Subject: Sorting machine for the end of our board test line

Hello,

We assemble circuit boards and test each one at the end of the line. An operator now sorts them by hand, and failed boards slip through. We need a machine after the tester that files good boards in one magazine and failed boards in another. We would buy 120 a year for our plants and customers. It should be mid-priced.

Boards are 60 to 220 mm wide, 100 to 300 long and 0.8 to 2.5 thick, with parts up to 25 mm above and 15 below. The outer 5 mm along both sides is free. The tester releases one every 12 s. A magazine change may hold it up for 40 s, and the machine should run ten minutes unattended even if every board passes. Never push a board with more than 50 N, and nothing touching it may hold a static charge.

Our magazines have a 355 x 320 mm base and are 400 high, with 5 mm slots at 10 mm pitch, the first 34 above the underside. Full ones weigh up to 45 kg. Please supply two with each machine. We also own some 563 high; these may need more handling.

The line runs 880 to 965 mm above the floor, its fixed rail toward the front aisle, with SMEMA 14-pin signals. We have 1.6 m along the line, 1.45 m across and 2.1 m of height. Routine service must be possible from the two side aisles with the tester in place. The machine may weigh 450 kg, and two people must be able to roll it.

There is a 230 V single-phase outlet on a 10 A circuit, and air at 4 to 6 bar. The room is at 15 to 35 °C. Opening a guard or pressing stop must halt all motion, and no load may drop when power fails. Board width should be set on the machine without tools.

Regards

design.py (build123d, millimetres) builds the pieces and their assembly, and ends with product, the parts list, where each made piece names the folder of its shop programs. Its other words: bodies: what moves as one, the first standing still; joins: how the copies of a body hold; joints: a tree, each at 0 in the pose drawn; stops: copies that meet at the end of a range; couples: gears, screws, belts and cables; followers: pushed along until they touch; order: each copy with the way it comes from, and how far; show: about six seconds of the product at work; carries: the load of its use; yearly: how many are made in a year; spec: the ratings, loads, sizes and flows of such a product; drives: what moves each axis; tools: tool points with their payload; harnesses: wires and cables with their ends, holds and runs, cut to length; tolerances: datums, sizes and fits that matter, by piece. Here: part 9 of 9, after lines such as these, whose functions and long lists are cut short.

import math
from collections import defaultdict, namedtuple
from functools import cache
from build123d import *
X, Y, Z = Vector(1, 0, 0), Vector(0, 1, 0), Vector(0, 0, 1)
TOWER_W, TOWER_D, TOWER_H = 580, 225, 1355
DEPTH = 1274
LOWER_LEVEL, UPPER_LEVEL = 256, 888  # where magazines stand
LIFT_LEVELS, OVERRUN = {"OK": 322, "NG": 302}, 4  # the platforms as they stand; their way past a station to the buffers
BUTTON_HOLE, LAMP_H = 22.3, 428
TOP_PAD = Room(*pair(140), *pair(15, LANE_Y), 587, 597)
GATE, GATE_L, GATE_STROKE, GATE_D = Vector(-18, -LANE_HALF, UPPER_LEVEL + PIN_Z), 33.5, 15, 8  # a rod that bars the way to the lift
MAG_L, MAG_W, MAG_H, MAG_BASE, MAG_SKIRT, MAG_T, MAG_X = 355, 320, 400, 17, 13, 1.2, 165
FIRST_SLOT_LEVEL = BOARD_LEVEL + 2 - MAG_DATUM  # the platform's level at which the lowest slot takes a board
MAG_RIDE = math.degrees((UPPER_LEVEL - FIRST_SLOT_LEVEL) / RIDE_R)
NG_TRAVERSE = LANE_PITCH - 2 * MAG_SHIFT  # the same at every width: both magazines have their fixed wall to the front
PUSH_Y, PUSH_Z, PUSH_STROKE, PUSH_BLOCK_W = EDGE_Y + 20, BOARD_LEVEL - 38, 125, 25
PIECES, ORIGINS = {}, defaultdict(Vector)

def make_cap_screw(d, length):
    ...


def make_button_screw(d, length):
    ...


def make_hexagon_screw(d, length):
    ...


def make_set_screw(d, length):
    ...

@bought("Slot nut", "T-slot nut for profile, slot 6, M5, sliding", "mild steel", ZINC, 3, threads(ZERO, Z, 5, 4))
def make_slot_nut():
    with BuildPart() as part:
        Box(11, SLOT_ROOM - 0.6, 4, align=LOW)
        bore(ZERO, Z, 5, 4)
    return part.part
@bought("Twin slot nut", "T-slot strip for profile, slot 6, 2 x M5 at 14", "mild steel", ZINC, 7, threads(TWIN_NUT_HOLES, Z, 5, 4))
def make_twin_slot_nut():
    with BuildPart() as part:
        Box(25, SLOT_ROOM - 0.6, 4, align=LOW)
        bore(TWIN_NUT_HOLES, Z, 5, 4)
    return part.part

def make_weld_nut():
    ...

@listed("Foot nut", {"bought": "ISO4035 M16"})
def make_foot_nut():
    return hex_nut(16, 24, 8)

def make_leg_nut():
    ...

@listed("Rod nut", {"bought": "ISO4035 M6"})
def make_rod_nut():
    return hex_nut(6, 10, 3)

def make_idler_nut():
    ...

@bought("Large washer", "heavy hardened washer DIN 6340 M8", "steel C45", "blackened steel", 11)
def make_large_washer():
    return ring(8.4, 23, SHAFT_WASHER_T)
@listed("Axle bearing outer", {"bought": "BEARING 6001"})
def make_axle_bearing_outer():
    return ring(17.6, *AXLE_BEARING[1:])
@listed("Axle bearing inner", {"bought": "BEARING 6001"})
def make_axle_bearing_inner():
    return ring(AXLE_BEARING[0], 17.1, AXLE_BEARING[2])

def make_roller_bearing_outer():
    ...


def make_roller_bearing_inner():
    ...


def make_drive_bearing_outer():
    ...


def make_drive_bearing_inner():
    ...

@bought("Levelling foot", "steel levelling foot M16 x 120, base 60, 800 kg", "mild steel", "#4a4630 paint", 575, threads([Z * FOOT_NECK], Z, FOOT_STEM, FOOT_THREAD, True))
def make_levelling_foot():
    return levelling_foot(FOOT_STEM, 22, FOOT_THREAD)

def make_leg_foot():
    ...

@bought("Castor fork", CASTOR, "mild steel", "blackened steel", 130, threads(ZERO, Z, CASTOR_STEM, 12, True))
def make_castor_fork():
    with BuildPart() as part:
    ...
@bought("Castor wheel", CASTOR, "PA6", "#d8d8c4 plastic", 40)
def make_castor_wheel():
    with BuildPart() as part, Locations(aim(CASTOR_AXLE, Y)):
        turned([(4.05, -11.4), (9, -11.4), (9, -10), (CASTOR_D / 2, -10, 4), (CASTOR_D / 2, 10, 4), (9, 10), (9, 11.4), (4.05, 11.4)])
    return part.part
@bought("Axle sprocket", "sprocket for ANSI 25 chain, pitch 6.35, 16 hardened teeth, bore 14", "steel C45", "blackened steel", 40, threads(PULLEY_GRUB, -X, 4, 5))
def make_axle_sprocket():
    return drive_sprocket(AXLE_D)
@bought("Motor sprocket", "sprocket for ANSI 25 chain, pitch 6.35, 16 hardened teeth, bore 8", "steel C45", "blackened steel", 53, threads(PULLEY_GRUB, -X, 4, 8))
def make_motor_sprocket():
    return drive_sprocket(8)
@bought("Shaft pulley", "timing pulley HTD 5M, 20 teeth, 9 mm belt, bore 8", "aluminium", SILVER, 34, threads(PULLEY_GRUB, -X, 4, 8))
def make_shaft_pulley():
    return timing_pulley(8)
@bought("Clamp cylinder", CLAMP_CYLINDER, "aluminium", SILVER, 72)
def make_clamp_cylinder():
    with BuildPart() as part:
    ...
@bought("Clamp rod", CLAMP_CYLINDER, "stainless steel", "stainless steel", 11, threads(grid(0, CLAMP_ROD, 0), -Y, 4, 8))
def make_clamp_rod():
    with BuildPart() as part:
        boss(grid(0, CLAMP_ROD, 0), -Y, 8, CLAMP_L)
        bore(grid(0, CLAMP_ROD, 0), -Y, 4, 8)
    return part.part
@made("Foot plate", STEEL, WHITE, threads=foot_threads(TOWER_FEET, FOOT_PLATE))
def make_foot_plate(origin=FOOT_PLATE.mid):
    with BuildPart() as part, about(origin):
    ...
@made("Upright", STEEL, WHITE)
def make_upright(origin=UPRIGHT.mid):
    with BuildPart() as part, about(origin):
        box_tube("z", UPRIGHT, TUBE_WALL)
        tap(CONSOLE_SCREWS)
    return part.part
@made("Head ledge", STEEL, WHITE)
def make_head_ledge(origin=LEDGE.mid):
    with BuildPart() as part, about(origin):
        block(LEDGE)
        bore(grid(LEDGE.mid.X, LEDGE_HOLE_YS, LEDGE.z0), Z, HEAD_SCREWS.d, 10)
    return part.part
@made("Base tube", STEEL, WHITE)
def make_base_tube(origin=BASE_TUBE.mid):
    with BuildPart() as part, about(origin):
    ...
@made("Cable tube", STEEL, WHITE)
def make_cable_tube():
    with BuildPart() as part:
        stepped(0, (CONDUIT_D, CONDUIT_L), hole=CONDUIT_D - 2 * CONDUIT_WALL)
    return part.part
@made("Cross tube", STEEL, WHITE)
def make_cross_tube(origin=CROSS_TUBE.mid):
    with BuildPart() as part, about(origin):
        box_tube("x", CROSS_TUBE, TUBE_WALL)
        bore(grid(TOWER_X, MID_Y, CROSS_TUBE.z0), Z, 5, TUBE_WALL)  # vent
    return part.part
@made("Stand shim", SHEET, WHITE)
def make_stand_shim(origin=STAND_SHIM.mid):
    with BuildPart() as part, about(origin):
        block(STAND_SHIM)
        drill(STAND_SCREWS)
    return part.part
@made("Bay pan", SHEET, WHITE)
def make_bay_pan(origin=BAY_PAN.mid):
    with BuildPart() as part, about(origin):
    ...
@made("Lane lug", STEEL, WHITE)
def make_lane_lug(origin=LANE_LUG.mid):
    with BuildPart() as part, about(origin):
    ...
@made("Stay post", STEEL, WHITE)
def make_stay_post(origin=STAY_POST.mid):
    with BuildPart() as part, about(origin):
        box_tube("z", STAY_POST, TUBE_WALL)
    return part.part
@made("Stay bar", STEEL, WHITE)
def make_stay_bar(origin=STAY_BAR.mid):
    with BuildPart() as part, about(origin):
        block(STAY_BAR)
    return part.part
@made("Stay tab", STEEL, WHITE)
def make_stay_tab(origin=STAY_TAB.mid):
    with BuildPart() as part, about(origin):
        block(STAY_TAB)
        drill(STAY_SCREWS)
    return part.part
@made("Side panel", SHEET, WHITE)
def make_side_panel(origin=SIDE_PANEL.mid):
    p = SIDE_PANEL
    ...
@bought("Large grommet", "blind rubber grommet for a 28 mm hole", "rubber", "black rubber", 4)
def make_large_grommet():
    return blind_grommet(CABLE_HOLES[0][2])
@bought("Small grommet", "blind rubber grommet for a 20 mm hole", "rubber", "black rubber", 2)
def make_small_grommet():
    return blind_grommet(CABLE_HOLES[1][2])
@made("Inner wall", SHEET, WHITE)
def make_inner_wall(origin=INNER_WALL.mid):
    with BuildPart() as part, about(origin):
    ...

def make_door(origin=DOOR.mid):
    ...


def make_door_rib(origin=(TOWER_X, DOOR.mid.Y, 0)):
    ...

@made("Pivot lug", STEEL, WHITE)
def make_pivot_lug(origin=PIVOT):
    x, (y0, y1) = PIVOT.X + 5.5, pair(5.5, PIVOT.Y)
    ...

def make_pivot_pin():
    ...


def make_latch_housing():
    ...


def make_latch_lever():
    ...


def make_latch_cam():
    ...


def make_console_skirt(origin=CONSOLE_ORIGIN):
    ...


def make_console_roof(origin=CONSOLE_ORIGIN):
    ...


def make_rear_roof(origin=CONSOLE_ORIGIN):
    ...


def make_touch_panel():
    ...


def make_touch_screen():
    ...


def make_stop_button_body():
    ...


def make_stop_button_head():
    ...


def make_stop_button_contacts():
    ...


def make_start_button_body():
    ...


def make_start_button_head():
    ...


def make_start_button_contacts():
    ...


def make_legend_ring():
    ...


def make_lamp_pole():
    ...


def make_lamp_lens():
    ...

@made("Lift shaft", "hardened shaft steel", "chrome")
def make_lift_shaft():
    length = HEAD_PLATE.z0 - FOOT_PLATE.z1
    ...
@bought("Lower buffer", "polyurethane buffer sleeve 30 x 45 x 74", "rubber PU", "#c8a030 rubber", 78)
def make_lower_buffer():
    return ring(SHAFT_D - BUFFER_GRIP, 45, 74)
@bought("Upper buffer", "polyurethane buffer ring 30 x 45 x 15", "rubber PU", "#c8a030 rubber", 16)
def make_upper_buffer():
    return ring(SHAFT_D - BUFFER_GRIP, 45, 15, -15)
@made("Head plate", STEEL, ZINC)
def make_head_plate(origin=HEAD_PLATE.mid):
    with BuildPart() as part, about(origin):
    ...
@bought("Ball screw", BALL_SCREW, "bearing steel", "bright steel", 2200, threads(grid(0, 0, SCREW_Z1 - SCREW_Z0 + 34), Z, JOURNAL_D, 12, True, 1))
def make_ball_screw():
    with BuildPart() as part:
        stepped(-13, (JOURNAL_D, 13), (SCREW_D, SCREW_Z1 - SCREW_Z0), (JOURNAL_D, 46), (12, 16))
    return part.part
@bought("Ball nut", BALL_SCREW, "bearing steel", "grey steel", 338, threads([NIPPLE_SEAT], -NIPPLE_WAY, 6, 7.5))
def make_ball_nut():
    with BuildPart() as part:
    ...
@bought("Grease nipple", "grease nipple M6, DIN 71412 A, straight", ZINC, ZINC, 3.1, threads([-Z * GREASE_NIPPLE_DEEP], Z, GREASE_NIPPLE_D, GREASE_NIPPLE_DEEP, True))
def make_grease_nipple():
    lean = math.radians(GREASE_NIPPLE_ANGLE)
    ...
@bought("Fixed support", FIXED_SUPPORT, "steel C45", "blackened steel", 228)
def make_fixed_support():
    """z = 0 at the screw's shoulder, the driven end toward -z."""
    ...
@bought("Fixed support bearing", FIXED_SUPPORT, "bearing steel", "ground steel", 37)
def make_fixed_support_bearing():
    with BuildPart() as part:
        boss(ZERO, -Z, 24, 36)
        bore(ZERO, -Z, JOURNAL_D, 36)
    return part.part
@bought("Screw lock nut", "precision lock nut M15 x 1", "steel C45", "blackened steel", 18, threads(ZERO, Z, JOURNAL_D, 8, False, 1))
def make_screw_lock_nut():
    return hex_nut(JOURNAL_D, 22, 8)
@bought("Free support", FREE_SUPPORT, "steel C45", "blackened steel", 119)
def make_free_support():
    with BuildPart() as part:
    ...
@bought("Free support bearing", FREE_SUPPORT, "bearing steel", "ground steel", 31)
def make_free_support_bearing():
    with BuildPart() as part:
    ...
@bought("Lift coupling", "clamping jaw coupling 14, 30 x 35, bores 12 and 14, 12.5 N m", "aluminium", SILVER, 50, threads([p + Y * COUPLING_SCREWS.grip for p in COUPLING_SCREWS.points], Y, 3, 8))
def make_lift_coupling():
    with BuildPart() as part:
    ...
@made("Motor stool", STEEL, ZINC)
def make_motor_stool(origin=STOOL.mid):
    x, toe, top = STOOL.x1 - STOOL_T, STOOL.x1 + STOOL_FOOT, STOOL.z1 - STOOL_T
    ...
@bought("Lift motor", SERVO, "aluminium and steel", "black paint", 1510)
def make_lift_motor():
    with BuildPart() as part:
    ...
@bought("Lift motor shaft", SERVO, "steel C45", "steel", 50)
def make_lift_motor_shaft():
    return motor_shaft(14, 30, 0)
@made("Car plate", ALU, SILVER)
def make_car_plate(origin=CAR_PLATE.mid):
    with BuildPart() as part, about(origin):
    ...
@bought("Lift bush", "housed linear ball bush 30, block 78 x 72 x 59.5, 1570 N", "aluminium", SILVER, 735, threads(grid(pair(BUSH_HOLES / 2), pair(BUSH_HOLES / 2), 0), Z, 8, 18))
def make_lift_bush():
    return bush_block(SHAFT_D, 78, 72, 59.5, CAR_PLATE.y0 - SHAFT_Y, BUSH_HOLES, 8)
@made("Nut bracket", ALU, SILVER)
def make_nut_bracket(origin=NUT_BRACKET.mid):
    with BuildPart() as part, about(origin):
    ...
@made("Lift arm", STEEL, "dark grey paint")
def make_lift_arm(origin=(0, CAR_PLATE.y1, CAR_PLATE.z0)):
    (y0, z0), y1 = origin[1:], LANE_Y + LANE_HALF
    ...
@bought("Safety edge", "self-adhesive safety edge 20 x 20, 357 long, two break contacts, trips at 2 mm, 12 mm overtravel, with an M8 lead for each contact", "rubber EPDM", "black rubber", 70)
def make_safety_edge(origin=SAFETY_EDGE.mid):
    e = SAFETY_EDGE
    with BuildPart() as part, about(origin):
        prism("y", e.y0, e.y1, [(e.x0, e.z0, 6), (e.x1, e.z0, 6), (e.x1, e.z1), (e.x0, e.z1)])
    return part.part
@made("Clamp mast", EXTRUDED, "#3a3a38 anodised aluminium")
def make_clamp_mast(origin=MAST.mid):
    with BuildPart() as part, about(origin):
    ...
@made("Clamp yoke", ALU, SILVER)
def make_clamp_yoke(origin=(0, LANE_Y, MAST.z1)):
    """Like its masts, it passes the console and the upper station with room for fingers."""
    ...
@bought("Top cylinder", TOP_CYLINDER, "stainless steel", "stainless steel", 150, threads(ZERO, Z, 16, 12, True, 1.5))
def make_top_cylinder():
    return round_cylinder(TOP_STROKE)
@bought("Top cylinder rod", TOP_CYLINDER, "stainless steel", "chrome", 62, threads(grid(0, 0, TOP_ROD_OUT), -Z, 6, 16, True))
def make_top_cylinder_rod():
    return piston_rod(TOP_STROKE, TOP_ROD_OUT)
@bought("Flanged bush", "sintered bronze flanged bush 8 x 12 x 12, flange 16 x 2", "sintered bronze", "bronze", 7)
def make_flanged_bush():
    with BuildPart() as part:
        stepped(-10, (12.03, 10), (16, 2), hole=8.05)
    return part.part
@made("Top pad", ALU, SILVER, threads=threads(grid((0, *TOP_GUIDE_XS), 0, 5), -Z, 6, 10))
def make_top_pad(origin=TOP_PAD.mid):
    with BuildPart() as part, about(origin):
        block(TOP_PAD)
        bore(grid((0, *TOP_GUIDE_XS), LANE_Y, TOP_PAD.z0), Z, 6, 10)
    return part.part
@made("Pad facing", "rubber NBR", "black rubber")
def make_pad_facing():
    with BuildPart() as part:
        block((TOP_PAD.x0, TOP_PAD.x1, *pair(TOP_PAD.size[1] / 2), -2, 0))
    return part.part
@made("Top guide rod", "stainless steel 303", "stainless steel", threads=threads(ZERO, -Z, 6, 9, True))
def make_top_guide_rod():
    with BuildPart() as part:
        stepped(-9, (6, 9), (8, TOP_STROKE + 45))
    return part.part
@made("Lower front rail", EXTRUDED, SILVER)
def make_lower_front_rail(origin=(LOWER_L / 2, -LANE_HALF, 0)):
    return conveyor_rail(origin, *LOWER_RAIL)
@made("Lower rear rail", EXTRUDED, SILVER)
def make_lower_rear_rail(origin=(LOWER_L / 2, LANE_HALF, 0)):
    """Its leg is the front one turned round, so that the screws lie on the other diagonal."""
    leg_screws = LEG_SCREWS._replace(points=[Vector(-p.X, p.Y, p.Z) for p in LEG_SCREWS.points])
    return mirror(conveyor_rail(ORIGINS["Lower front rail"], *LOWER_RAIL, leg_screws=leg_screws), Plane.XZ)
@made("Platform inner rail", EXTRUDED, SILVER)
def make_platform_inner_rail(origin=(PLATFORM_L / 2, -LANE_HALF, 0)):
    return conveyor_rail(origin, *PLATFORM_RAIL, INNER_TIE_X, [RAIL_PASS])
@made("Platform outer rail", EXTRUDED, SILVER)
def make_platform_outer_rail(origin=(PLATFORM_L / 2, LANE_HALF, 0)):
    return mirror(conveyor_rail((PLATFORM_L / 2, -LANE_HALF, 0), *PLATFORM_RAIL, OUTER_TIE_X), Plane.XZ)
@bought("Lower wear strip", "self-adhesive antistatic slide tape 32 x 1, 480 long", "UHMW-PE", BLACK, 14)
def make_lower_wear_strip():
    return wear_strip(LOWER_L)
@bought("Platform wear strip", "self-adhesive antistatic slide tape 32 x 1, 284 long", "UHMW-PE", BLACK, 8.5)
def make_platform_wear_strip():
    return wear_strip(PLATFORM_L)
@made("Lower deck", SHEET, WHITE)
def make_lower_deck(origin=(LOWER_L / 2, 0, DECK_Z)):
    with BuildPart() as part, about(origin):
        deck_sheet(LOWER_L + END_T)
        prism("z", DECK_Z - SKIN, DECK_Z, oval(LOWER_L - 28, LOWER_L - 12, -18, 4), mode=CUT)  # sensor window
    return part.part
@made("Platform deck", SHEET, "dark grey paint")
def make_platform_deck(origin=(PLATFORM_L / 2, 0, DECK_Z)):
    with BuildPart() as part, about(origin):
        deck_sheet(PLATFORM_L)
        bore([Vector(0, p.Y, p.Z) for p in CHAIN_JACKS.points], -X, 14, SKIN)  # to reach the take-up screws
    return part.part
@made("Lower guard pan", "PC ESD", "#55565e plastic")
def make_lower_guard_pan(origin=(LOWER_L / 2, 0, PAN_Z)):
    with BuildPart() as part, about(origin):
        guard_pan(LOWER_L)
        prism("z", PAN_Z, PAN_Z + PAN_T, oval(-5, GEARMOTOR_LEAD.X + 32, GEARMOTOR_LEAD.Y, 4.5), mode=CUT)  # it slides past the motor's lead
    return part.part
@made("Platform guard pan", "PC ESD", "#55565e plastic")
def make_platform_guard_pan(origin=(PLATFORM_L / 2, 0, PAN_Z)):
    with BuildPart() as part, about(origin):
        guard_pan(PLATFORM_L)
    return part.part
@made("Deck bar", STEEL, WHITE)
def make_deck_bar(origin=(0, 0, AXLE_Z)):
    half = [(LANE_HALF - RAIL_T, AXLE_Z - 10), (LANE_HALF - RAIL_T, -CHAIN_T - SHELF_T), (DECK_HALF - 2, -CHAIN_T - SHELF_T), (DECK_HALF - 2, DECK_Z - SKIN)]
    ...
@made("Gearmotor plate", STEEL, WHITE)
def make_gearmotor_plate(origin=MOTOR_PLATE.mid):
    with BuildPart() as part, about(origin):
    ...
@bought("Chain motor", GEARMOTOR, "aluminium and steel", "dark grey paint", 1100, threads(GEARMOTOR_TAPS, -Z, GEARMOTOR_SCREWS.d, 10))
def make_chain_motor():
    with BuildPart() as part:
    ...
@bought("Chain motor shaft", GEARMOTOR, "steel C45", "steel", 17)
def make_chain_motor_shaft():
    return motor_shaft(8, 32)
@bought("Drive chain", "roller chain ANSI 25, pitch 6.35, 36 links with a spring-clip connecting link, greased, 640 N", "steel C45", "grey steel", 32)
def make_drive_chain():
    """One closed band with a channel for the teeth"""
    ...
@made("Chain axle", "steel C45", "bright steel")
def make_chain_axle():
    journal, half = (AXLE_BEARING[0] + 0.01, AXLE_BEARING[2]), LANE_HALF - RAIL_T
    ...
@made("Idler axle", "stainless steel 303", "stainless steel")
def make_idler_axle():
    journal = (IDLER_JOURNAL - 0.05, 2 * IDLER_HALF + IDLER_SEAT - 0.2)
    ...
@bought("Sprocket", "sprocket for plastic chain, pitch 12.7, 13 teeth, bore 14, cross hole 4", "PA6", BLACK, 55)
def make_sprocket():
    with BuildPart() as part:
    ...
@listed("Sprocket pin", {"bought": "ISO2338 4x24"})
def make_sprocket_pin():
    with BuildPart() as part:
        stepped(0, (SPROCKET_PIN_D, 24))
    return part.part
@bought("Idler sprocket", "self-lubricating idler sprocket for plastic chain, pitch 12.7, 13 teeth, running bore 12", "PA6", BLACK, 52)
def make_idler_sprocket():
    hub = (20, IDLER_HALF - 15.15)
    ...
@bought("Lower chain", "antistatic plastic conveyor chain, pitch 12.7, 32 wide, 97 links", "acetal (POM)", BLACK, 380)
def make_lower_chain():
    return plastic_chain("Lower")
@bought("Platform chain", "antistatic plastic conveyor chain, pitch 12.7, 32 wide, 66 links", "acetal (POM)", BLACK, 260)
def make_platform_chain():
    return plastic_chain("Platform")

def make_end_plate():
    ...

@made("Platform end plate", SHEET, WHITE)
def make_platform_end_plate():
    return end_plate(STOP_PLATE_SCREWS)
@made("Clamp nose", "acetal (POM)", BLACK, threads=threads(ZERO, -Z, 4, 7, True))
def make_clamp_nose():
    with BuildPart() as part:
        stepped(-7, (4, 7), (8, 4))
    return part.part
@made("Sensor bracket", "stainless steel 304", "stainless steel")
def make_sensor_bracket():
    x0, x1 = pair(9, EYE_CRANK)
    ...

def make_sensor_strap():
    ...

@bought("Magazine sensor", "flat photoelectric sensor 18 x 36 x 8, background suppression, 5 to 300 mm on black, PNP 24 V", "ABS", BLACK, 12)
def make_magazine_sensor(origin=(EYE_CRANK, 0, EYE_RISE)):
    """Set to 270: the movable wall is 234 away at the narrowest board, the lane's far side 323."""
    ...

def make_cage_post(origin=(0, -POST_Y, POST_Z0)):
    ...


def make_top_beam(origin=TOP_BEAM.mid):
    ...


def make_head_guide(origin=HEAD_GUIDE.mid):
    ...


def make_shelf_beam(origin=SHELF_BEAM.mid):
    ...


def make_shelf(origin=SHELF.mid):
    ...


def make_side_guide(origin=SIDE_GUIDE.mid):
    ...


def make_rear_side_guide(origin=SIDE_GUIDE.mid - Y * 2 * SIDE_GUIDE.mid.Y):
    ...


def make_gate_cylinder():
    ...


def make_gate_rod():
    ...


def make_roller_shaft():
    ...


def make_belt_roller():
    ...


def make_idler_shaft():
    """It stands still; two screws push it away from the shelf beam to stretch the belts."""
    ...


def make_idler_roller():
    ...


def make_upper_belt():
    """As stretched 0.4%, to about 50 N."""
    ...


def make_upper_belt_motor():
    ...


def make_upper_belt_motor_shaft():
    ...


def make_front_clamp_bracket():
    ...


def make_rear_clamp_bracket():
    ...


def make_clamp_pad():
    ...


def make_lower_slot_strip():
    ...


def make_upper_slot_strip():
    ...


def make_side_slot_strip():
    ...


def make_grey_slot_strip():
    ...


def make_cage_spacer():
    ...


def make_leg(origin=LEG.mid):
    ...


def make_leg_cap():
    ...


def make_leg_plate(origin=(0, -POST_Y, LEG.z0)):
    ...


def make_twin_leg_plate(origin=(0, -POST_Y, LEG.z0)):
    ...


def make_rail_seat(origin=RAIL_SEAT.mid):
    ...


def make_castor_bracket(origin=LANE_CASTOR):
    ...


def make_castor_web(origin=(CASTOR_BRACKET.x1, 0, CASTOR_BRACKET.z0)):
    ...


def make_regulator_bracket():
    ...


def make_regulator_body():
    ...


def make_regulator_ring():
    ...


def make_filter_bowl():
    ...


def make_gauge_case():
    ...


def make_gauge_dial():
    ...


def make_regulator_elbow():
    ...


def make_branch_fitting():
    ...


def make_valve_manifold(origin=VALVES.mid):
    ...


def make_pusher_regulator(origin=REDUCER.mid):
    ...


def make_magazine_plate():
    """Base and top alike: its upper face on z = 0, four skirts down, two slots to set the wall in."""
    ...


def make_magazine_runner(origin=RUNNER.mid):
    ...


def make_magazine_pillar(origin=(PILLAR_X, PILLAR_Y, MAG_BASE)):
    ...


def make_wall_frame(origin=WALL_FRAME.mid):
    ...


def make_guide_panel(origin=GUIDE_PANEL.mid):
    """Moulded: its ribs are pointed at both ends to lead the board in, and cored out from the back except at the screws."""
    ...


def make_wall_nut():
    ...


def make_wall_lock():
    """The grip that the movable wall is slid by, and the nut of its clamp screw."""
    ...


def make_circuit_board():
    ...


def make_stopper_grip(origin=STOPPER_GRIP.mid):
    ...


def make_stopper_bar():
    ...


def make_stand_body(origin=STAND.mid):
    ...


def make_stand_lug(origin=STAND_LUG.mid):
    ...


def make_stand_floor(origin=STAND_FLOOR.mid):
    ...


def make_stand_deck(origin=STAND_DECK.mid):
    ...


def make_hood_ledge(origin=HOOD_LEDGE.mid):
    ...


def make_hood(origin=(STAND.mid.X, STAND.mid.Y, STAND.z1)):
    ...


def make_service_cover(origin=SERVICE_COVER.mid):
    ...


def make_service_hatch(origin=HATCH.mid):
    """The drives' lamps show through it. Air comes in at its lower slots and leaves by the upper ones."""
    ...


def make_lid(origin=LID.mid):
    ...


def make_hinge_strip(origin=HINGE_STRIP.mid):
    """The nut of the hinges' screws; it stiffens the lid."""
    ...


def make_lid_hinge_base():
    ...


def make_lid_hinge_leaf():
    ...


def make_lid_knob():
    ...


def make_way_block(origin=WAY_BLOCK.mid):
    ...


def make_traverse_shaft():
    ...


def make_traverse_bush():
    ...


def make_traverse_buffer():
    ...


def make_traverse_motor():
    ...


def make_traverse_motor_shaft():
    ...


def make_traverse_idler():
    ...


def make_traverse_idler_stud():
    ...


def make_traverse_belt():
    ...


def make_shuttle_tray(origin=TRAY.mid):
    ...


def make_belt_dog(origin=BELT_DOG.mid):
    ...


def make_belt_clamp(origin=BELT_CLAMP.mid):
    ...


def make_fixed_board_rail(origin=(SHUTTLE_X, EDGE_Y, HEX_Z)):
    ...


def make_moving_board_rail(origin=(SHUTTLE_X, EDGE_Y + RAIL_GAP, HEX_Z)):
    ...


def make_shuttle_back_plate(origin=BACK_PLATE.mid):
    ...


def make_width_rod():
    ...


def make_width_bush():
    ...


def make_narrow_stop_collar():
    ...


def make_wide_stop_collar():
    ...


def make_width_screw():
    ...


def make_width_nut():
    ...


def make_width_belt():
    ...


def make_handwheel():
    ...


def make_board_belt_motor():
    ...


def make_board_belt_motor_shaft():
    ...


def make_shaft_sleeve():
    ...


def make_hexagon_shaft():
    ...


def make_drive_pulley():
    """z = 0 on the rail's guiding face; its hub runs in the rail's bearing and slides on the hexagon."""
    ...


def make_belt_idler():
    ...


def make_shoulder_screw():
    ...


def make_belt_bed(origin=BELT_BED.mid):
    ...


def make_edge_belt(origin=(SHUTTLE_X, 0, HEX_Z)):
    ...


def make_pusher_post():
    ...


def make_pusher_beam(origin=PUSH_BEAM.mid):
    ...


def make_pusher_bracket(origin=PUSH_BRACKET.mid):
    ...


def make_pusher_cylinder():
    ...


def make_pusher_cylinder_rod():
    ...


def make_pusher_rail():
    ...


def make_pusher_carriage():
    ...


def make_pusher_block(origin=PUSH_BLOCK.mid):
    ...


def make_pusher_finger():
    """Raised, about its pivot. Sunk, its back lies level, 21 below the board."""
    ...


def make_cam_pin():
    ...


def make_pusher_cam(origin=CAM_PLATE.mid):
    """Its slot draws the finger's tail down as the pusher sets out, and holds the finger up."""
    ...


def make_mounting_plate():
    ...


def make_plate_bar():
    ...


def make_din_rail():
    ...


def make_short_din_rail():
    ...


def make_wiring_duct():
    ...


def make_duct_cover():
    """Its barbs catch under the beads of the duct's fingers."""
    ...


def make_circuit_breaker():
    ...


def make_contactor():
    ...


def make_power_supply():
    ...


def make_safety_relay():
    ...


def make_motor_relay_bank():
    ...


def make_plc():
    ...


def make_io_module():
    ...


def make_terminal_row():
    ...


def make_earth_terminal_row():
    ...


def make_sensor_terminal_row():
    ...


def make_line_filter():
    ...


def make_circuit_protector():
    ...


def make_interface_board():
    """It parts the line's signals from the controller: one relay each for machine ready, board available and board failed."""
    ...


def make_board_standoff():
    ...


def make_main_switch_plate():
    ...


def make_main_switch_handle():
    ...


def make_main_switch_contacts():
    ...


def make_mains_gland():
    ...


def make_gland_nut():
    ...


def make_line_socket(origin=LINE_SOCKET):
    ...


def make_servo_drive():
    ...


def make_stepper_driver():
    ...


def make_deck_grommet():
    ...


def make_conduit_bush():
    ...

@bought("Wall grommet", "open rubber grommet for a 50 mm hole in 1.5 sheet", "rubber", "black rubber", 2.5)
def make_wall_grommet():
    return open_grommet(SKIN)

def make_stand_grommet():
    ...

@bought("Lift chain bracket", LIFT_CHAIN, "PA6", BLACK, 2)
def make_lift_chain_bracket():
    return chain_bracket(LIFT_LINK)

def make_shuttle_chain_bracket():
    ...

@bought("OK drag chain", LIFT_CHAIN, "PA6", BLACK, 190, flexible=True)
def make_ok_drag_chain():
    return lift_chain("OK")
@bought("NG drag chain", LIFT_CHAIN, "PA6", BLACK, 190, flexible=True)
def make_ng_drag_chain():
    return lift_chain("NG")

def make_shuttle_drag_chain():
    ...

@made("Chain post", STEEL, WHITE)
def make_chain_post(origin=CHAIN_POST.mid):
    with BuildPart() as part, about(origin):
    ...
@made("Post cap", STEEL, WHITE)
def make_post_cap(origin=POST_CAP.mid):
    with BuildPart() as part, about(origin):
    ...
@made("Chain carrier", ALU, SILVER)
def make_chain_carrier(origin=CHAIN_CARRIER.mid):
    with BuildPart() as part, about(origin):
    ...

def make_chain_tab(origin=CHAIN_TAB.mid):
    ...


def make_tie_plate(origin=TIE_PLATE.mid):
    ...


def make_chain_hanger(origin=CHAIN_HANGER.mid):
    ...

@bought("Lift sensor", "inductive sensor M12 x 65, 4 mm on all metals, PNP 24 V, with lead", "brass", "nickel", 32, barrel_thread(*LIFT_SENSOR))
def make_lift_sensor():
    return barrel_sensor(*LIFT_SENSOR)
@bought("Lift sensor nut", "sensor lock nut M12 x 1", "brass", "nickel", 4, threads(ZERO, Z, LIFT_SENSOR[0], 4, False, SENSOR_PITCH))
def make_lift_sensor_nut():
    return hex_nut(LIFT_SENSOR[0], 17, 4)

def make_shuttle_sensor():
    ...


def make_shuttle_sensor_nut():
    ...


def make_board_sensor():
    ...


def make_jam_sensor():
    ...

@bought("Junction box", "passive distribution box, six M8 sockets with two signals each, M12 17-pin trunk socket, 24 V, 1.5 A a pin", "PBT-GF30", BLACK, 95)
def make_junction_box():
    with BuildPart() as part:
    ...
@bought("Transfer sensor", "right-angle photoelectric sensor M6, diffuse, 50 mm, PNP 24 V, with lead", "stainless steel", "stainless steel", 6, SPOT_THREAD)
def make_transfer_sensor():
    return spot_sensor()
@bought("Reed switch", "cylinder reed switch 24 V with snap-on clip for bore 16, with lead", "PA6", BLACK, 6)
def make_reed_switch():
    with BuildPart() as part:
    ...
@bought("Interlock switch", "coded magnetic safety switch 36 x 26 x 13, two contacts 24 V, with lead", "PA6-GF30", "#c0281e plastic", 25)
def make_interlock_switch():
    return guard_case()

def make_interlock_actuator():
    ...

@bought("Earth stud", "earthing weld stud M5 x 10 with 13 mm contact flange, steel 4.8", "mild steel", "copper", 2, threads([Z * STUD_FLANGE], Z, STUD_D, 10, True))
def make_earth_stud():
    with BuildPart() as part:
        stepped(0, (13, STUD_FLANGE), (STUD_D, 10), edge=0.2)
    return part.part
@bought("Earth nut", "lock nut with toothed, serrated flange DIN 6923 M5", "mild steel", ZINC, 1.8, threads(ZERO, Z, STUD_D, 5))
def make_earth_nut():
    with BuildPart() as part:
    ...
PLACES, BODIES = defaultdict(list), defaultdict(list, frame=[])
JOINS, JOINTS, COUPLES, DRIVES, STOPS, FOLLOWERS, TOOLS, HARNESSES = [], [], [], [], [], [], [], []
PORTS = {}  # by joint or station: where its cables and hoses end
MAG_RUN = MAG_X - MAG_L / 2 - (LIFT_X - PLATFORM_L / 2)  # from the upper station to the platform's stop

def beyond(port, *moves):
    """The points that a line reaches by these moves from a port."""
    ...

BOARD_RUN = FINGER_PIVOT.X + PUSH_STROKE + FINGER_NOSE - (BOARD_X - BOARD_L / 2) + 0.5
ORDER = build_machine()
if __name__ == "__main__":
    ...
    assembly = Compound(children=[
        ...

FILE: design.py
        *[place * make_end_plate() for place in PLACES["End plate"]],  # End plate
        *[place * make_castor_web() for place in PLACES["Castor web"]],  # Castor web
        *[place * make_castor_bracket() for place in PLACES["Castor bracket"]],  # Castor bracket
        *[place * make_leg() for place in PLACES["Leg"]],  # Leg
        *[place * make_leg_cap() for place in PLACES["Leg cap"]],  # Leg cap
        *[place * make_rail_seat() for place in PLACES["Rail seat"]],  # Rail seat
        *[place * make_sensor_strap() for place in PLACES["Sensor strap"]],  # Sensor strap
        *[place * make_cage_post() for place in PLACES["Cage post"]],  # Cage post
        *[place * make_shelf() for place in PLACES["Shelf"]],  # Shelf
        *[place * make_shelf_beam() for place in PLACES["Shelf beam"]],  # Shelf beam
        *[place * make_idler_shaft() for place in PLACES["Idler shaft"]],  # Idler shaft
        *[place * make_roller_shaft() for place in PLACES["Roller shaft"]],  # Roller shaft
        *[place * make_idler_roller() for place in PLACES["Idler roller"]],  # Idler roller
        *[place * make_belt_roller() for place in PLACES["Belt roller"]],  # Belt roller
        *[place * make_roller_bearing_outer() for place in PLACES["Roller bearing outer"]],  # Roller bearing outer
        *[place * make_roller_bearing_inner() for place in PLACES["Roller bearing inner"]],  # Roller bearing inner
        *[place * make_upper_belt() for place in PLACES["Upper belt"]],  # Upper belt
        *[place * make_side_guide() for place in PLACES["Side guide"]],  # Side guide
        *[place * make_rear_side_guide() for place in PLACES["Rear side guide"]],  # Rear side guide
        *[place * make_upper_belt_motor() for place in PLACES["Upper belt motor"]],  # Upper belt motor
        *[place * make_upper_belt_motor_shaft() for place in PLACES["Upper belt motor shaft"]],  # Upper belt motor shaft
        *[place * make_gate_cylinder() for place in PLACES["Gate cylinder"]],  # Gate cylinder
        *[place * make_gate_rod() for place in PLACES["Gate rod"]],  # Gate rod
        *[place * make_top_beam() for place in PLACES["Top beam"]],  # Top beam
        *[place * make_head_guide() for place in PLACES["Head guide"]],  # Head guide
        *[place * make_front_clamp_bracket() for place in PLACES["Front clamp bracket"]],  # Front clamp bracket
        *[place * make_clamp_pad() for place in PLACES["Clamp pad"]],  # Clamp pad
        *[place * make_lower_slot_strip() for place in PLACES["Lower slot strip"]],  # Lower slot strip
        *[place * make_branch_fitting() for place in PLACES["Branch fitting"]],  # Branch fitting
        *[place * make_upper_slot_strip() for place in PLACES["Upper slot strip"]],  # Upper slot strip
        *[place * make_side_slot_strip() for place in PLACES["Side slot strip"]],  # Side slot strip
        *[place * make_grey_slot_strip() for place in PLACES["Grey slot strip"]],  # Grey slot strip
        *[place * make_regulator_bracket() for place in PLACES["Regulator bracket"]],  # Regulator bracket
        *[place * make_gauge_case() for place in PLACES["Gauge case"]],  # Gauge case
        *[place * make_gauge_dial() for place in PLACES["Gauge dial"]],  # Gauge dial
        *[place * make_regulator_body() for place in PLACES["Regulator body"]],  # Regulator body
        *[place * make_filter_bowl() for place in PLACES["Filter bowl"]],  # Filter bowl
        *[place * make_regulator_ring() for place in PLACES["Regulator ring"]],  # Regulator ring
        *[place * make_regulator_elbow() for place in PLACES["Regulator elbow"]],  # Regulator elbow
        *[place * make_cage_spacer() for place in PLACES["Cage spacer"]],  # Cage spacer
        *[place * make_leg_plate() for place in PLACES["Leg plate"]],  # Leg plate
        *[place * make_leg_foot() for place in PLACES["Leg foot"]],  # Leg foot
        *[place * make_leg_nut() for place in PLACES["Leg nut"]],  # Leg nut
        *[place * make_rear_clamp_bracket() for place in PLACES["Rear clamp bracket"]],  # Rear clamp bracket
        *[place * make_twin_leg_plate() for place in PLACES["Twin leg plate"]],  # Twin leg plate
        *[place * make_pivot_pin() for place in PLACES["Pivot pin"]],  # Pivot pin
        *[place * make_door() for place in PLACES["Door"]],  # Door
        *[place * make_door_rib() for place in PLACES["Door rib"]],  # Door rib
        *[place * make_interlock_actuator() for place in PLACES["Interlock actuator"]],  # Interlock actuator
        *[place * make_latch_housing() for place in PLACES["Latch housing"]],  # Latch housing
        *[place * make_latch_lever() for place in PLACES["Latch lever"]],  # Latch lever

        *[place * make_latch_cam() for place in PLACES["Latch cam"]],  # Latch cam
        *[place * make_console_skirt() for place in PLACES["Console skirt"]],  # Console skirt
        *[place * make_console_roof() for place in PLACES["Console roof"]],  # Console roof
        *[place * make_touch_panel() for place in PLACES["Touch panel"]],  # Touch panel
        *[place * make_touch_screen() for place in PLACES["Touch screen"]],  # Touch screen
        *[place * make_legend_ring() for place in PLACES["Legend ring"]],  # Legend ring
        *[place * make_start_button_body() for place in PLACES["Start button body"]],  # Start button body
        *[place * make_start_button_head() for place in PLACES["Start button head"]],  # Start button head
        *[place * make_start_button_contacts() for place in PLACES["Start button contacts"]],  # Start button contacts
        *[place * make_stop_button_body() for place in PLACES["Stop button body"]],  # Stop button body
        *[place * make_stop_button_head() for place in PLACES["Stop button head"]],  # Stop button head
        *[place * make_stop_button_contacts() for place in PLACES["Stop button contacts"]],  # Stop button contacts
        *[place * make_lamp_pole() for place in PLACES["Lamp pole"]],  # Lamp pole
        *[place * make_lamp_lens() for place in PLACES["Lamp lens"]],  # Lamp lens
        *[place * make_rear_roof() for place in PLACES["Rear roof"]],  # Rear roof
        *[place * make_stand_body() for place in PLACES["Stand body"]],  # Stand body
        *[place * make_stand_floor() for place in PLACES["Stand floor"]],  # Stand floor
        *[place * make_weld_nut() for place in PLACES["Weld nut"]],  # Weld nut
        *[place * make_tie_plate() for place in PLACES["Tie plate"]],  # Tie plate
        *[place * make_stand_deck() for place in PLACES["Stand deck"]],  # Stand deck
        *[place * make_hood_ledge() for place in PLACES["Hood ledge"]],  # Hood ledge
        *[place * make_plate_bar() for place in PLACES["Plate bar"]],  # Plate bar
        *[place * make_chain_tab() for place in PLACES["Chain tab"]],  # Chain tab
        *[place * make_stand_lug() for place in PLACES["Stand lug"]],  # Stand lug
        *[place * make_stand_grommet() for place in PLACES["Stand grommet"]],  # Stand grommet
        *[place * make_deck_grommet() for place in PLACES["Deck grommet"]],  # Deck grommet
        *[place * make_shuttle_tray() for place in PLACES["Shuttle tray"]],  # Shuttle tray
        *[place * make_traverse_bush() for place in PLACES["Traverse bush"]],  # Traverse bush
        *[place * make_belt_dog() for place in PLACES["Belt dog"]],  # Belt dog
        *[place * make_chain_hanger() for place in PLACES["Chain hanger"]],  # Chain hanger
        *[place * make_fixed_board_rail() for place in PLACES["Fixed board rail"]],  # Fixed board rail
        *[place * make_drive_bearing_outer() for place in PLACES["Drive bearing outer"]],  # Drive bearing outer
        *[place * make_drive_bearing_inner() for place in PLACES["Drive bearing inner"]],  # Drive bearing inner
        *[place * make_drive_pulley() for place in PLACES["Drive pulley"]],  # Drive pulley
        *[place * make_belt_bed() for place in PLACES["Belt bed"]],  # Belt bed
        *[place * make_belt_idler() for place in PLACES["Belt idler"]],  # Belt idler
        *[place * make_shoulder_screw() for place in PLACES["Shoulder screw"]],  # Shoulder screw
        *[place * make_edge_belt() for place in PLACES["Edge belt"]],  # Edge belt
        *[place * make_pusher_beam() for place in PLACES["Pusher beam"]],  # Pusher beam
        *[place * make_board_sensor() for place in PLACES["Board sensor"]],  # Board sensor
        *[place * make_jam_sensor() for place in PLACES["Jam sensor"]],  # Jam sensor
        *[place * make_pusher_post() for place in PLACES["Pusher post"]],  # Pusher post
        *[place * make_pusher_rail() for place in PLACES["Pusher rail"]],  # Pusher rail
        *[place * make_pusher_carriage() for place in PLACES["Pusher carriage"]],  # Pusher carriage
        *[place * make_pusher_bracket() for place in PLACES["Pusher bracket"]],  # Pusher bracket
        *[place * make_pusher_cylinder() for place in PLACES["Pusher cylinder"]],  # Pusher cylinder
        *[place * make_pusher_cylinder_rod() for place in PLACES["Pusher cylinder rod"]],  # Pusher cylinder rod
        *[place * make_pusher_block() for place in PLACES["Pusher block"]],  # Pusher block
        *[place * make_pusher_finger() for place in PLACES["Pusher finger"]],  # Pusher finger
        *[place * make_cam_pin() for place in PLACES["Cam pin"]],  # Cam pin
        *[place * make_pusher_cam() for place in PLACES["Pusher cam"]],  # Pusher cam
        *[place * make_width_rod() for place in PLACES["Width rod"]],  # Width rod
        *[place * make_narrow_stop_collar() for place in PLACES["Narrow stop collar"]],  # Narrow stop collar
        *[place * make_moving_board_rail() for place in PLACES["Moving board rail"]],  # Moving board rail
        *[place * make_width_bush() for place in PLACES["Width bush"]],  # Width bush
        *[place * make_width_nut() for place in PLACES["Width nut"]],  # Width nut
        *[place * make_width_screw() for place in PLACES["Width screw"]],  # Width screw
        *[place * make_wide_stop_collar() for place in PLACES["Wide stop collar"]],  # Wide stop collar
        *[place * make_shuttle_back_plate() for place in PLACES["Shuttle back plate"]],  # Shuttle back plate
        *[place * make_board_belt_motor() for place in PLACES["Board belt motor"]],  # Board belt motor
        *[place * make_board_belt_motor_shaft() for place in PLACES["Board belt motor shaft"]],  # Board belt motor shaft
        *[place * make_shaft_sleeve() for place in PLACES["Shaft sleeve"]],  # Shaft sleeve
        *[place * make_hexagon_shaft() for place in PLACES["Hexagon shaft"]],  # Hexagon shaft
        *[place * make_width_belt() for place in PLACES["Width belt"]],  # Width belt
        *[place * make_handwheel() for place in PLACES["Handwheel"]],  # Handwheel
        *[place * make_traverse_shaft() for place in PLACES["Traverse shaft"]],  # Traverse shaft
        *[place * make_traverse_buffer() for place in PLACES["Traverse buffer"]],  # Traverse buffer
        *[place * make_way_block() for place in PLACES["Way block"]],  # Way block
        *[place * make_traverse_motor() for place in PLACES["Traverse motor"]],  # Traverse motor
        *[place * make_traverse_motor_shaft() for place in PLACES["Traverse motor shaft"]],  # Traverse motor shaft
        *[place * make_traverse_idler_stud() for place in PLACES["Traverse idler stud"]],  # Traverse idler stud
        *[place * make_traverse_idler() for place in PLACES["Traverse idler"]],  # Traverse idler
        *[place * make_idler_nut() for place in PLACES["Idler nut"]],  # Idler nut
        *[place * make_shuttle_drag_chain() for place in PLACES["Shuttle drag chain"]],  # Shuttle drag chain
        *[place * make_shuttle_chain_bracket() for place in PLACES["Shuttle chain bracket"]],  # Shuttle chain bracket
        *[place * make_traverse_belt() for place in PLACES["Traverse belt"]],  # Traverse belt
        *[place * make_belt_clamp() for place in PLACES["Belt clamp"]],  # Belt clamp
        *[place * make_main_switch_plate() for place in PLACES["Main switch plate"]],  # Main switch plate
        *[place * make_main_switch_handle() for place in PLACES["Main switch handle"]],  # Main switch handle
        *[place * make_main_switch_contacts() for place in PLACES["Main switch contacts"]],  # Main switch contacts
        *[place * make_mains_gland() for place in PLACES["Mains gland"]],  # Mains gland
        *[place * make_gland_nut() for place in PLACES["Gland nut"]],  # Gland nut
        *[place * make_line_socket() for place in PLACES["Line socket"]],  # Line socket
        *[place * make_conduit_bush() for place in PLACES["Conduit bush"]],  # Conduit bush
        *[place * make_mounting_plate() for place in PLACES["Mounting plate"]],  # Mounting plate
        *[place * make_wiring_duct() for place in PLACES["Wiring duct"]],  # Wiring duct
        *[place * make_short_din_rail() for place in PLACES["Short DIN rail"]],  # Short DIN rail
        *[place * make_circuit_breaker() for place in PLACES["Circuit breaker"]],  # Circuit breaker
        *[place * make_contactor() for place in PLACES["Contactor"]],  # Contactor
        *[place * make_line_filter() for place in PLACES["Line filter"]],  # Line filter
        *[place * make_power_supply() for place in PLACES["Power supply"]],  # Power supply
        *[place * make_circuit_protector() for place in PLACES["Circuit protector"]],  # Circuit protector
        *[place * make_sensor_terminal_row() for place in PLACES["Sensor terminal row"]],  # Sensor terminal row
        *[place * make_earth_terminal_row() for place in PLACES["Earth terminal row"]],  # Earth terminal row
        *[place * make_din_rail() for place in PLACES["DIN rail"]],  # DIN rail
        *[place * make_safety_relay() for place in PLACES["Safety relay"]],  # Safety relay
        *[place * make_motor_relay_bank() for place in PLACES["Motor relay bank"]],  # Motor relay bank
        *[place * make_plc() for place in PLACES["PLC"]],  # PLC
        *[place * make_io_module() for place in PLACES["IO module"]],  # IO module
        *[place * make_terminal_row() for place in PLACES["Terminal row"]],  # Terminal row
        *[place * make_servo_drive() for place in PLACES["Servo drive"]],  # Servo drive
        *[place * make_stepper_driver() for place in PLACES["Stepper driver"]],  # Stepper driver
        *[place * make_board_standoff() for place in PLACES["Board standoff"]],  # Board standoff
        *[place * make_interface_board() for place in PLACES["Interface board"]],  # Interface board
        *[place * make_shuttle_sensor() for place in PLACES["Shuttle sensor"]],  # Shuttle sensor
        *[place * make_shuttle_sensor_nut() for place in PLACES["Shuttle sensor nut"]],  # Shuttle sensor nut
        *[place * make_pusher_regulator() for place in PLACES["Pusher regulator"]],  # Pusher regulator
        *[place * make_valve_manifold() for place in PLACES["Valve manifold"]],  # Valve manifold
        *[place * make_duct_cover() for place in PLACES["Duct cover"]],  # Duct cover
        *[place * make_service_cover() for place in PLACES["Service cover"]],  # Service cover
        *[place * make_service_hatch() for place in PLACES["Service hatch"]],  # Service hatch
        *[place * make_hood() for place in PLACES["Hood"]],  # Hood
        *[place * make_lid() for place in PLACES["Lid"]],  # Lid
        *[place * make_lid_knob() for place in PLACES["Lid knob"]],  # Lid knob
        *[place * make_lid_hinge_base() for place in PLACES["Lid hinge base"]],  # Lid hinge base
        *[place * make_lid_hinge_leaf() for place in PLACES["Lid hinge leaf"]],  # Lid hinge leaf
        *[place * make_hinge_strip() for place in PLACES["Hinge strip"]],  # Hinge strip
        *[place * make_magazine_plate() for place in PLACES["Magazine plate"]],  # Magazine plate
        *[place * make_magazine_runner() for place in PLACES["Magazine runner"]],  # Magazine runner
        *[place * make_magazine_pillar() for place in PLACES["Magazine pillar"]],  # Magazine pillar
        *[place * make_wall_frame() for place in PLACES["Wall frame"]],  # Wall frame
        *[place * make_guide_panel() for place in PLACES["Guide panel"]],  # Guide panel
        *[place * make_stopper_grip() for place in PLACES["Stopper grip"]],  # Stopper grip
        *[place * make_stopper_bar() for place in PLACES["Stopper bar"]],  # Stopper bar
        *[place * make_wall_nut() for place in PLACES["Wall nut"]],  # Wall nut
        *[place * make_wall_lock() for place in PLACES["Wall lock"]],  # Wall lock
        *[place * make_circuit_board() for place in PLACES["Circuit board"]],  # Circuit board
        *[place * make_button_screw(3, 6) for place in PLACES["Button screw M3x6"]],  # Button screw M3x6
        *[place * make_button_screw(3, 10) for place in PLACES["Button screw M3x10"]],  # Button screw M3x10
        *[place * make_button_screw(4, 6) for place in PLACES["Button screw M4x6"]],  # Button screw M4x6
        *[place * make_button_screw(4, 6) for place in PLACES["Button screw M4x6 with thread lock"]],  # Button screw M4x6 with thread lock
        *[place * make_button_screw(4, 8) for place in PLACES["Button screw M4x8"]],  # Button screw M4x8
        *[place * make_button_screw(4, 8) for place in PLACES["Button screw M4x8 with thread lock"]],  # Button screw M4x8 with thread lock
        *[place * make_button_screw(4, 10) for place in PLACES["Button screw M4x10 with thread lock"]],  # Button screw M4x10 with thread lock
        *[place * make_button_screw(4, 12) for place in PLACES["Button screw M4x12"]],  # Button screw M4x12
        *[place * make_button_screw(4, 12) for place in PLACES["Button screw M4x12 with thread lock"]],  # Button screw M4x12 with thread lock
        *[place * make_button_screw(4, 16) for place in PLACES["Button screw M4x16"]],  # Button screw M4x16
        *[place * make_button_screw(5, 8) for place in PLACES["Button screw M5x8 with thread lock"]],  # Button screw M5x8 with thread lock
        *[place * make_button_screw(5, 12) for place in PLACES["Button screw M5x12 with thread lock"]],  # Button screw M5x12 with thread lock
        *[place * make_cap_screw(3, 8) for place in PLACES["Cap screw M3x8"]],  # Cap screw M3x8
        *[place * make_cap_screw(3, 10) for place in PLACES["Cap screw M3x10"]],  # Cap screw M3x10
        *[place * make_cap_screw(3, 10) for place in PLACES["Cap screw M3x10 with thread lock"]],  # Cap screw M3x10 with thread lock
        *[place * make_cap_screw(3, 12) for place in PLACES["Cap screw M3x12"]],  # Cap screw M3x12
        *[place * make_cap_screw(3, 16) for place in PLACES["Cap screw M3x16"]],  # Cap screw M3x16
        *[place * make_cap_screw(3, 25) for place in PLACES["Cap screw M3x25"]],  # Cap screw M3x25
        *[place * make_cap_screw(3, 30) for place in PLACES["Cap screw M3x30"]],  # Cap screw M3x30
        *[place * make_cap_screw(4, 8) for place in PLACES["Cap screw M4x8"]],  # Cap screw M4x8
        *[place * make_cap_screw(4, 12) for place in PLACES["Cap screw M4x12"]],  # Cap screw M4x12
        *[place * make_cap_screw(4, 20) for place in PLACES["Cap screw M4x20"]],  # Cap screw M4x20
        *[place * make_cap_screw(4, 25) for place in PLACES["Cap screw M4x25"]],  # Cap screw M4x25
        *[place * make_cap_screw(4, 35) for place in PLACES["Cap screw M4x35"]],  # Cap screw M4x35
        *[place * make_cap_screw(4, 40) for place in PLACES["Cap screw M4x40"]],  # Cap screw M4x40
        *[place * make_cap_screw(5, 8) for place in PLACES["Cap screw M5x8"]],  # Cap screw M5x8
        *[place * make_cap_screw(5, 12) for place in PLACES["Cap screw M5x12"]],  # Cap screw M5x12
        *[place * make_cap_screw(5, 16) for place in PLACES["Cap screw M5x16"]],  # Cap screw M5x16
        *[place * make_cap_screw(5, 20) for place in PLACES["Cap screw M5x20"]],  # Cap screw M5x20
        *[place * make_cap_screw(5, 20) for place in PLACES["Cap screw M5x20 with thread lock"]],  # Cap screw M5x20 with thread lock
        *[place * make_cap_screw(5, 25) for place in PLACES["Cap screw M5x25"]],  # Cap screw M5x25
        *[place * make_cap_screw(6, 12) for place in PLACES["Cap screw M6x12"]],  # Cap screw M6x12
        *[place * make_cap_screw(6, 12) for place in PLACES["Cap screw M6x12 with thread lock"]],  # Cap screw M6x12 with thread lock
        *[place * make_cap_screw(6, 16) for place in PLACES["Cap screw M6x16"]],  # Cap screw M6x16
        *[place * make_cap_screw(6, 20) for place in PLACES["Cap screw M6x20"]],  # Cap screw M6x20
        *[place * make_cap_screw(6, 25) for place in PLACES["Cap screw M6x25"]],  # Cap screw M6x25
        *[place * make_cap_screw(6, 35) for place in PLACES["Cap screw M6x35"]],  # Cap screw M6x35
        *[place * make_cap_screw(8, 20) for place in PLACES["Cap screw M8x20"]],  # Cap screw M8x20
        *[place * make_cap_screw(8, 25) for place in PLACES["Cap screw M8x25"]],  # Cap screw M8x25
        *[place * make_hexagon_screw(4, 50) for place in PLACES["Hexagon screw M4x50 with thread lock"]],  # Hexagon screw M4x50 with thread lock
        *[place * make_hexagon_screw(5, 12) for place in PLACES["Hexagon screw M5x12"]],  # Hexagon screw M5x12
        *[place * make_hexagon_screw(5, 60) for place in PLACES["Hexagon screw M5x60 with thread lock"]],  # Hexagon screw M5x60 with thread lock
        *[place * make_set_screw(3, 3) for place in PLACES["Set screw M3x3 with thread lock"]],  # Set screw M3x3 with thread lock
        *[place * make_set_screw(4, 5) for place in PLACES["Set screw M4x5 with thread lock"]],  # Set screw M4x5 with thread lock
    ])

# Supplies: 230 V single phase, 2.5 A, by the cord, main switch and C6 breaker (Mains, Panel mains); 24 V, 15 A, from the power supply, its 0 V earthed, shared
# by the protector into 2 A for PLC, safety relay and contactors (0.9 A), 2 A for sensors, screen and lamp (1.4 A), 2 A for valves and brakes (0.8 A), 6 A for
# each lane's motors (3.2 A) and 6 A for the steppers (4.7 A); the PLC shows and resets a tripped channel. Air at 4 to 6 bar comes from the
# filter-regulator, and at 2 bar for the pusher. Each mains device has its own wire to the earth terminals. Harnesses are named in brackets.
# Lift motors, encoders and brakes: a servo drive each, behind the two contactors and the line filter (tower). Traverse and board belt motors: a stepper
# driver each (Traverse motor, Shuttle). Chain motors and upper belt motors, all 24 V: two relays each, one for each way (lane, platform).
# Clamps and pusher: 5/3 valves on the modules' outputs (Valves); without current both sides of each cylinder are vented, so that it neither moves nor holds.
# Gates: 3/2 valves; their springs keep them shut. The dump valve shuts off and vents the island; its pressure switch goes to the OK module.
# Magazine, transfer, lift and clamp sensors: each lane's module (lane, tower, platform); a lift runs only while its gap sensor is free and its magazine is
# seated or gone. Shuttle, board and pusher sensors: the NG module (Shuttle, Shuttle home, Shuttle limit). Start button and lamp: the OK module; touch panel:
# the PLC (OK tower). The line's handshake: the interface board (Line signals).
# While the jam sensor sees a board in the gap, neither the shuttle nor that lane's lift moves.
# Motors and sensors of each lane and platform have M8 plugs in its junction box; one trunk with an M12 plug leads on to the stand.
# Pins 1 and 3 of all its sockets carry the sensors' supply; a motor, or one contact of a safety edge, lies on pins 4 and 2.
# Stop button, the interlocks of both doors and the lid, and both platforms' safety edges: in series on the safety relay's two channels (tower, lid, edge);
# it drops the contactors and the 24 V of motors, valves and brake coils, so that the brakes fall in and the air is dumped.
product = {
    "name": "PCB magazine stocker OK/NG",
    "yearly": 120,
    "pieces": {name: PIECES[name] for name in PLACES},
    "bodies": dict(BODIES),
    "joins": JOINS,
    "joints": JOINTS,
    "stops": STOPS,
    "couples": COUPLES,
    "followers": FOLLOWERS,
    "drives": DRIVES,
    "tools": TOOLS,
    "carries": [  # a full magazine on each pair of chains, an empty one on each shelf
        *[{"on": [f"{level} chain-{k}", f"{level} chain-{k + 1}"], "newtons": 490} for level in ("Lower", "Platform") for k in (1, 3)],
        *[{"on": [f"Shelf-{k}"], "newtons": 150} for k in (1, 2)],
    ],
    "harnesses": HARNESSES,
    "tolerances": {"together": [["Clamp yoke", "Top pad"]]},  # the guide rods' holes are drilled through both
    "order": ORDER,
    "show": [
        {"move": {**{f"{name} lift": UPPER_LEVEL - level for name, level in LIFT_LEVELS.items()}, "shuttle": NG_TRAVERSE}, "seconds": 2},
        {"move": {f"{name} upper gate": GATE_STROKE for name in LIFT_LEVELS}, "seconds": 0.3},
        {"move": {f"{name} {joint}": value for name in LIFT_LEVELS for joint, value in (("magazine.slide", -MAG_RUN), ("upper belts", -2330), ("lower chains", 360), ("platform chains", -960 if name == "OK" else 960))}, "seconds": 1.5},
        {"move": {f"{name} {joint}": value for name in LIFT_LEVELS for joint, value in (("top clamp", TOP_PAD.z0 - 2 - MAG_H), ("side clamp", 3), ("upper gate", 0))}, "seconds": 0.6},
        {"move": {f"{name} {joint}": value for name, level in LIFT_LEVELS.items() for joint, value in (("lift", FIRST_SLOT_LEVEL - level), ("magazine.turn", MAG_RIDE))}, "seconds": 0.4},
        {"move": {"board": 75 - BOARD_RUN, "board belts": 870}, "seconds": 1},
        {"move": {"pusher": PUSH_STROKE - 75}, "seconds": 0.3},
        {"move": {"pusher": PUSH_STROKE, "board": -BOARD_RUN}, "seconds": 0.5},
        {"move": {"pusher": 0}, "seconds": 0.5},
    ],
    "spec": {
        "size": [1435, DEPTH + 30, TOWER_H + LAMP_H + 5],
        "grams": 320000,
        "volts": 230,
        "watts": 500,
        "bar": 6,
        "flows": [{"of": "air", "bar": 6, "in": beyond(PORTS["regulator"], (-70, 0, 3))[0], "out": beyond(PORTS["regulator"], Z * 3)[0], "bore": 3}],
        "work": [{"drive": "handwheel", "by": "hand", "out": "width", "travel": 200}],
    },
}
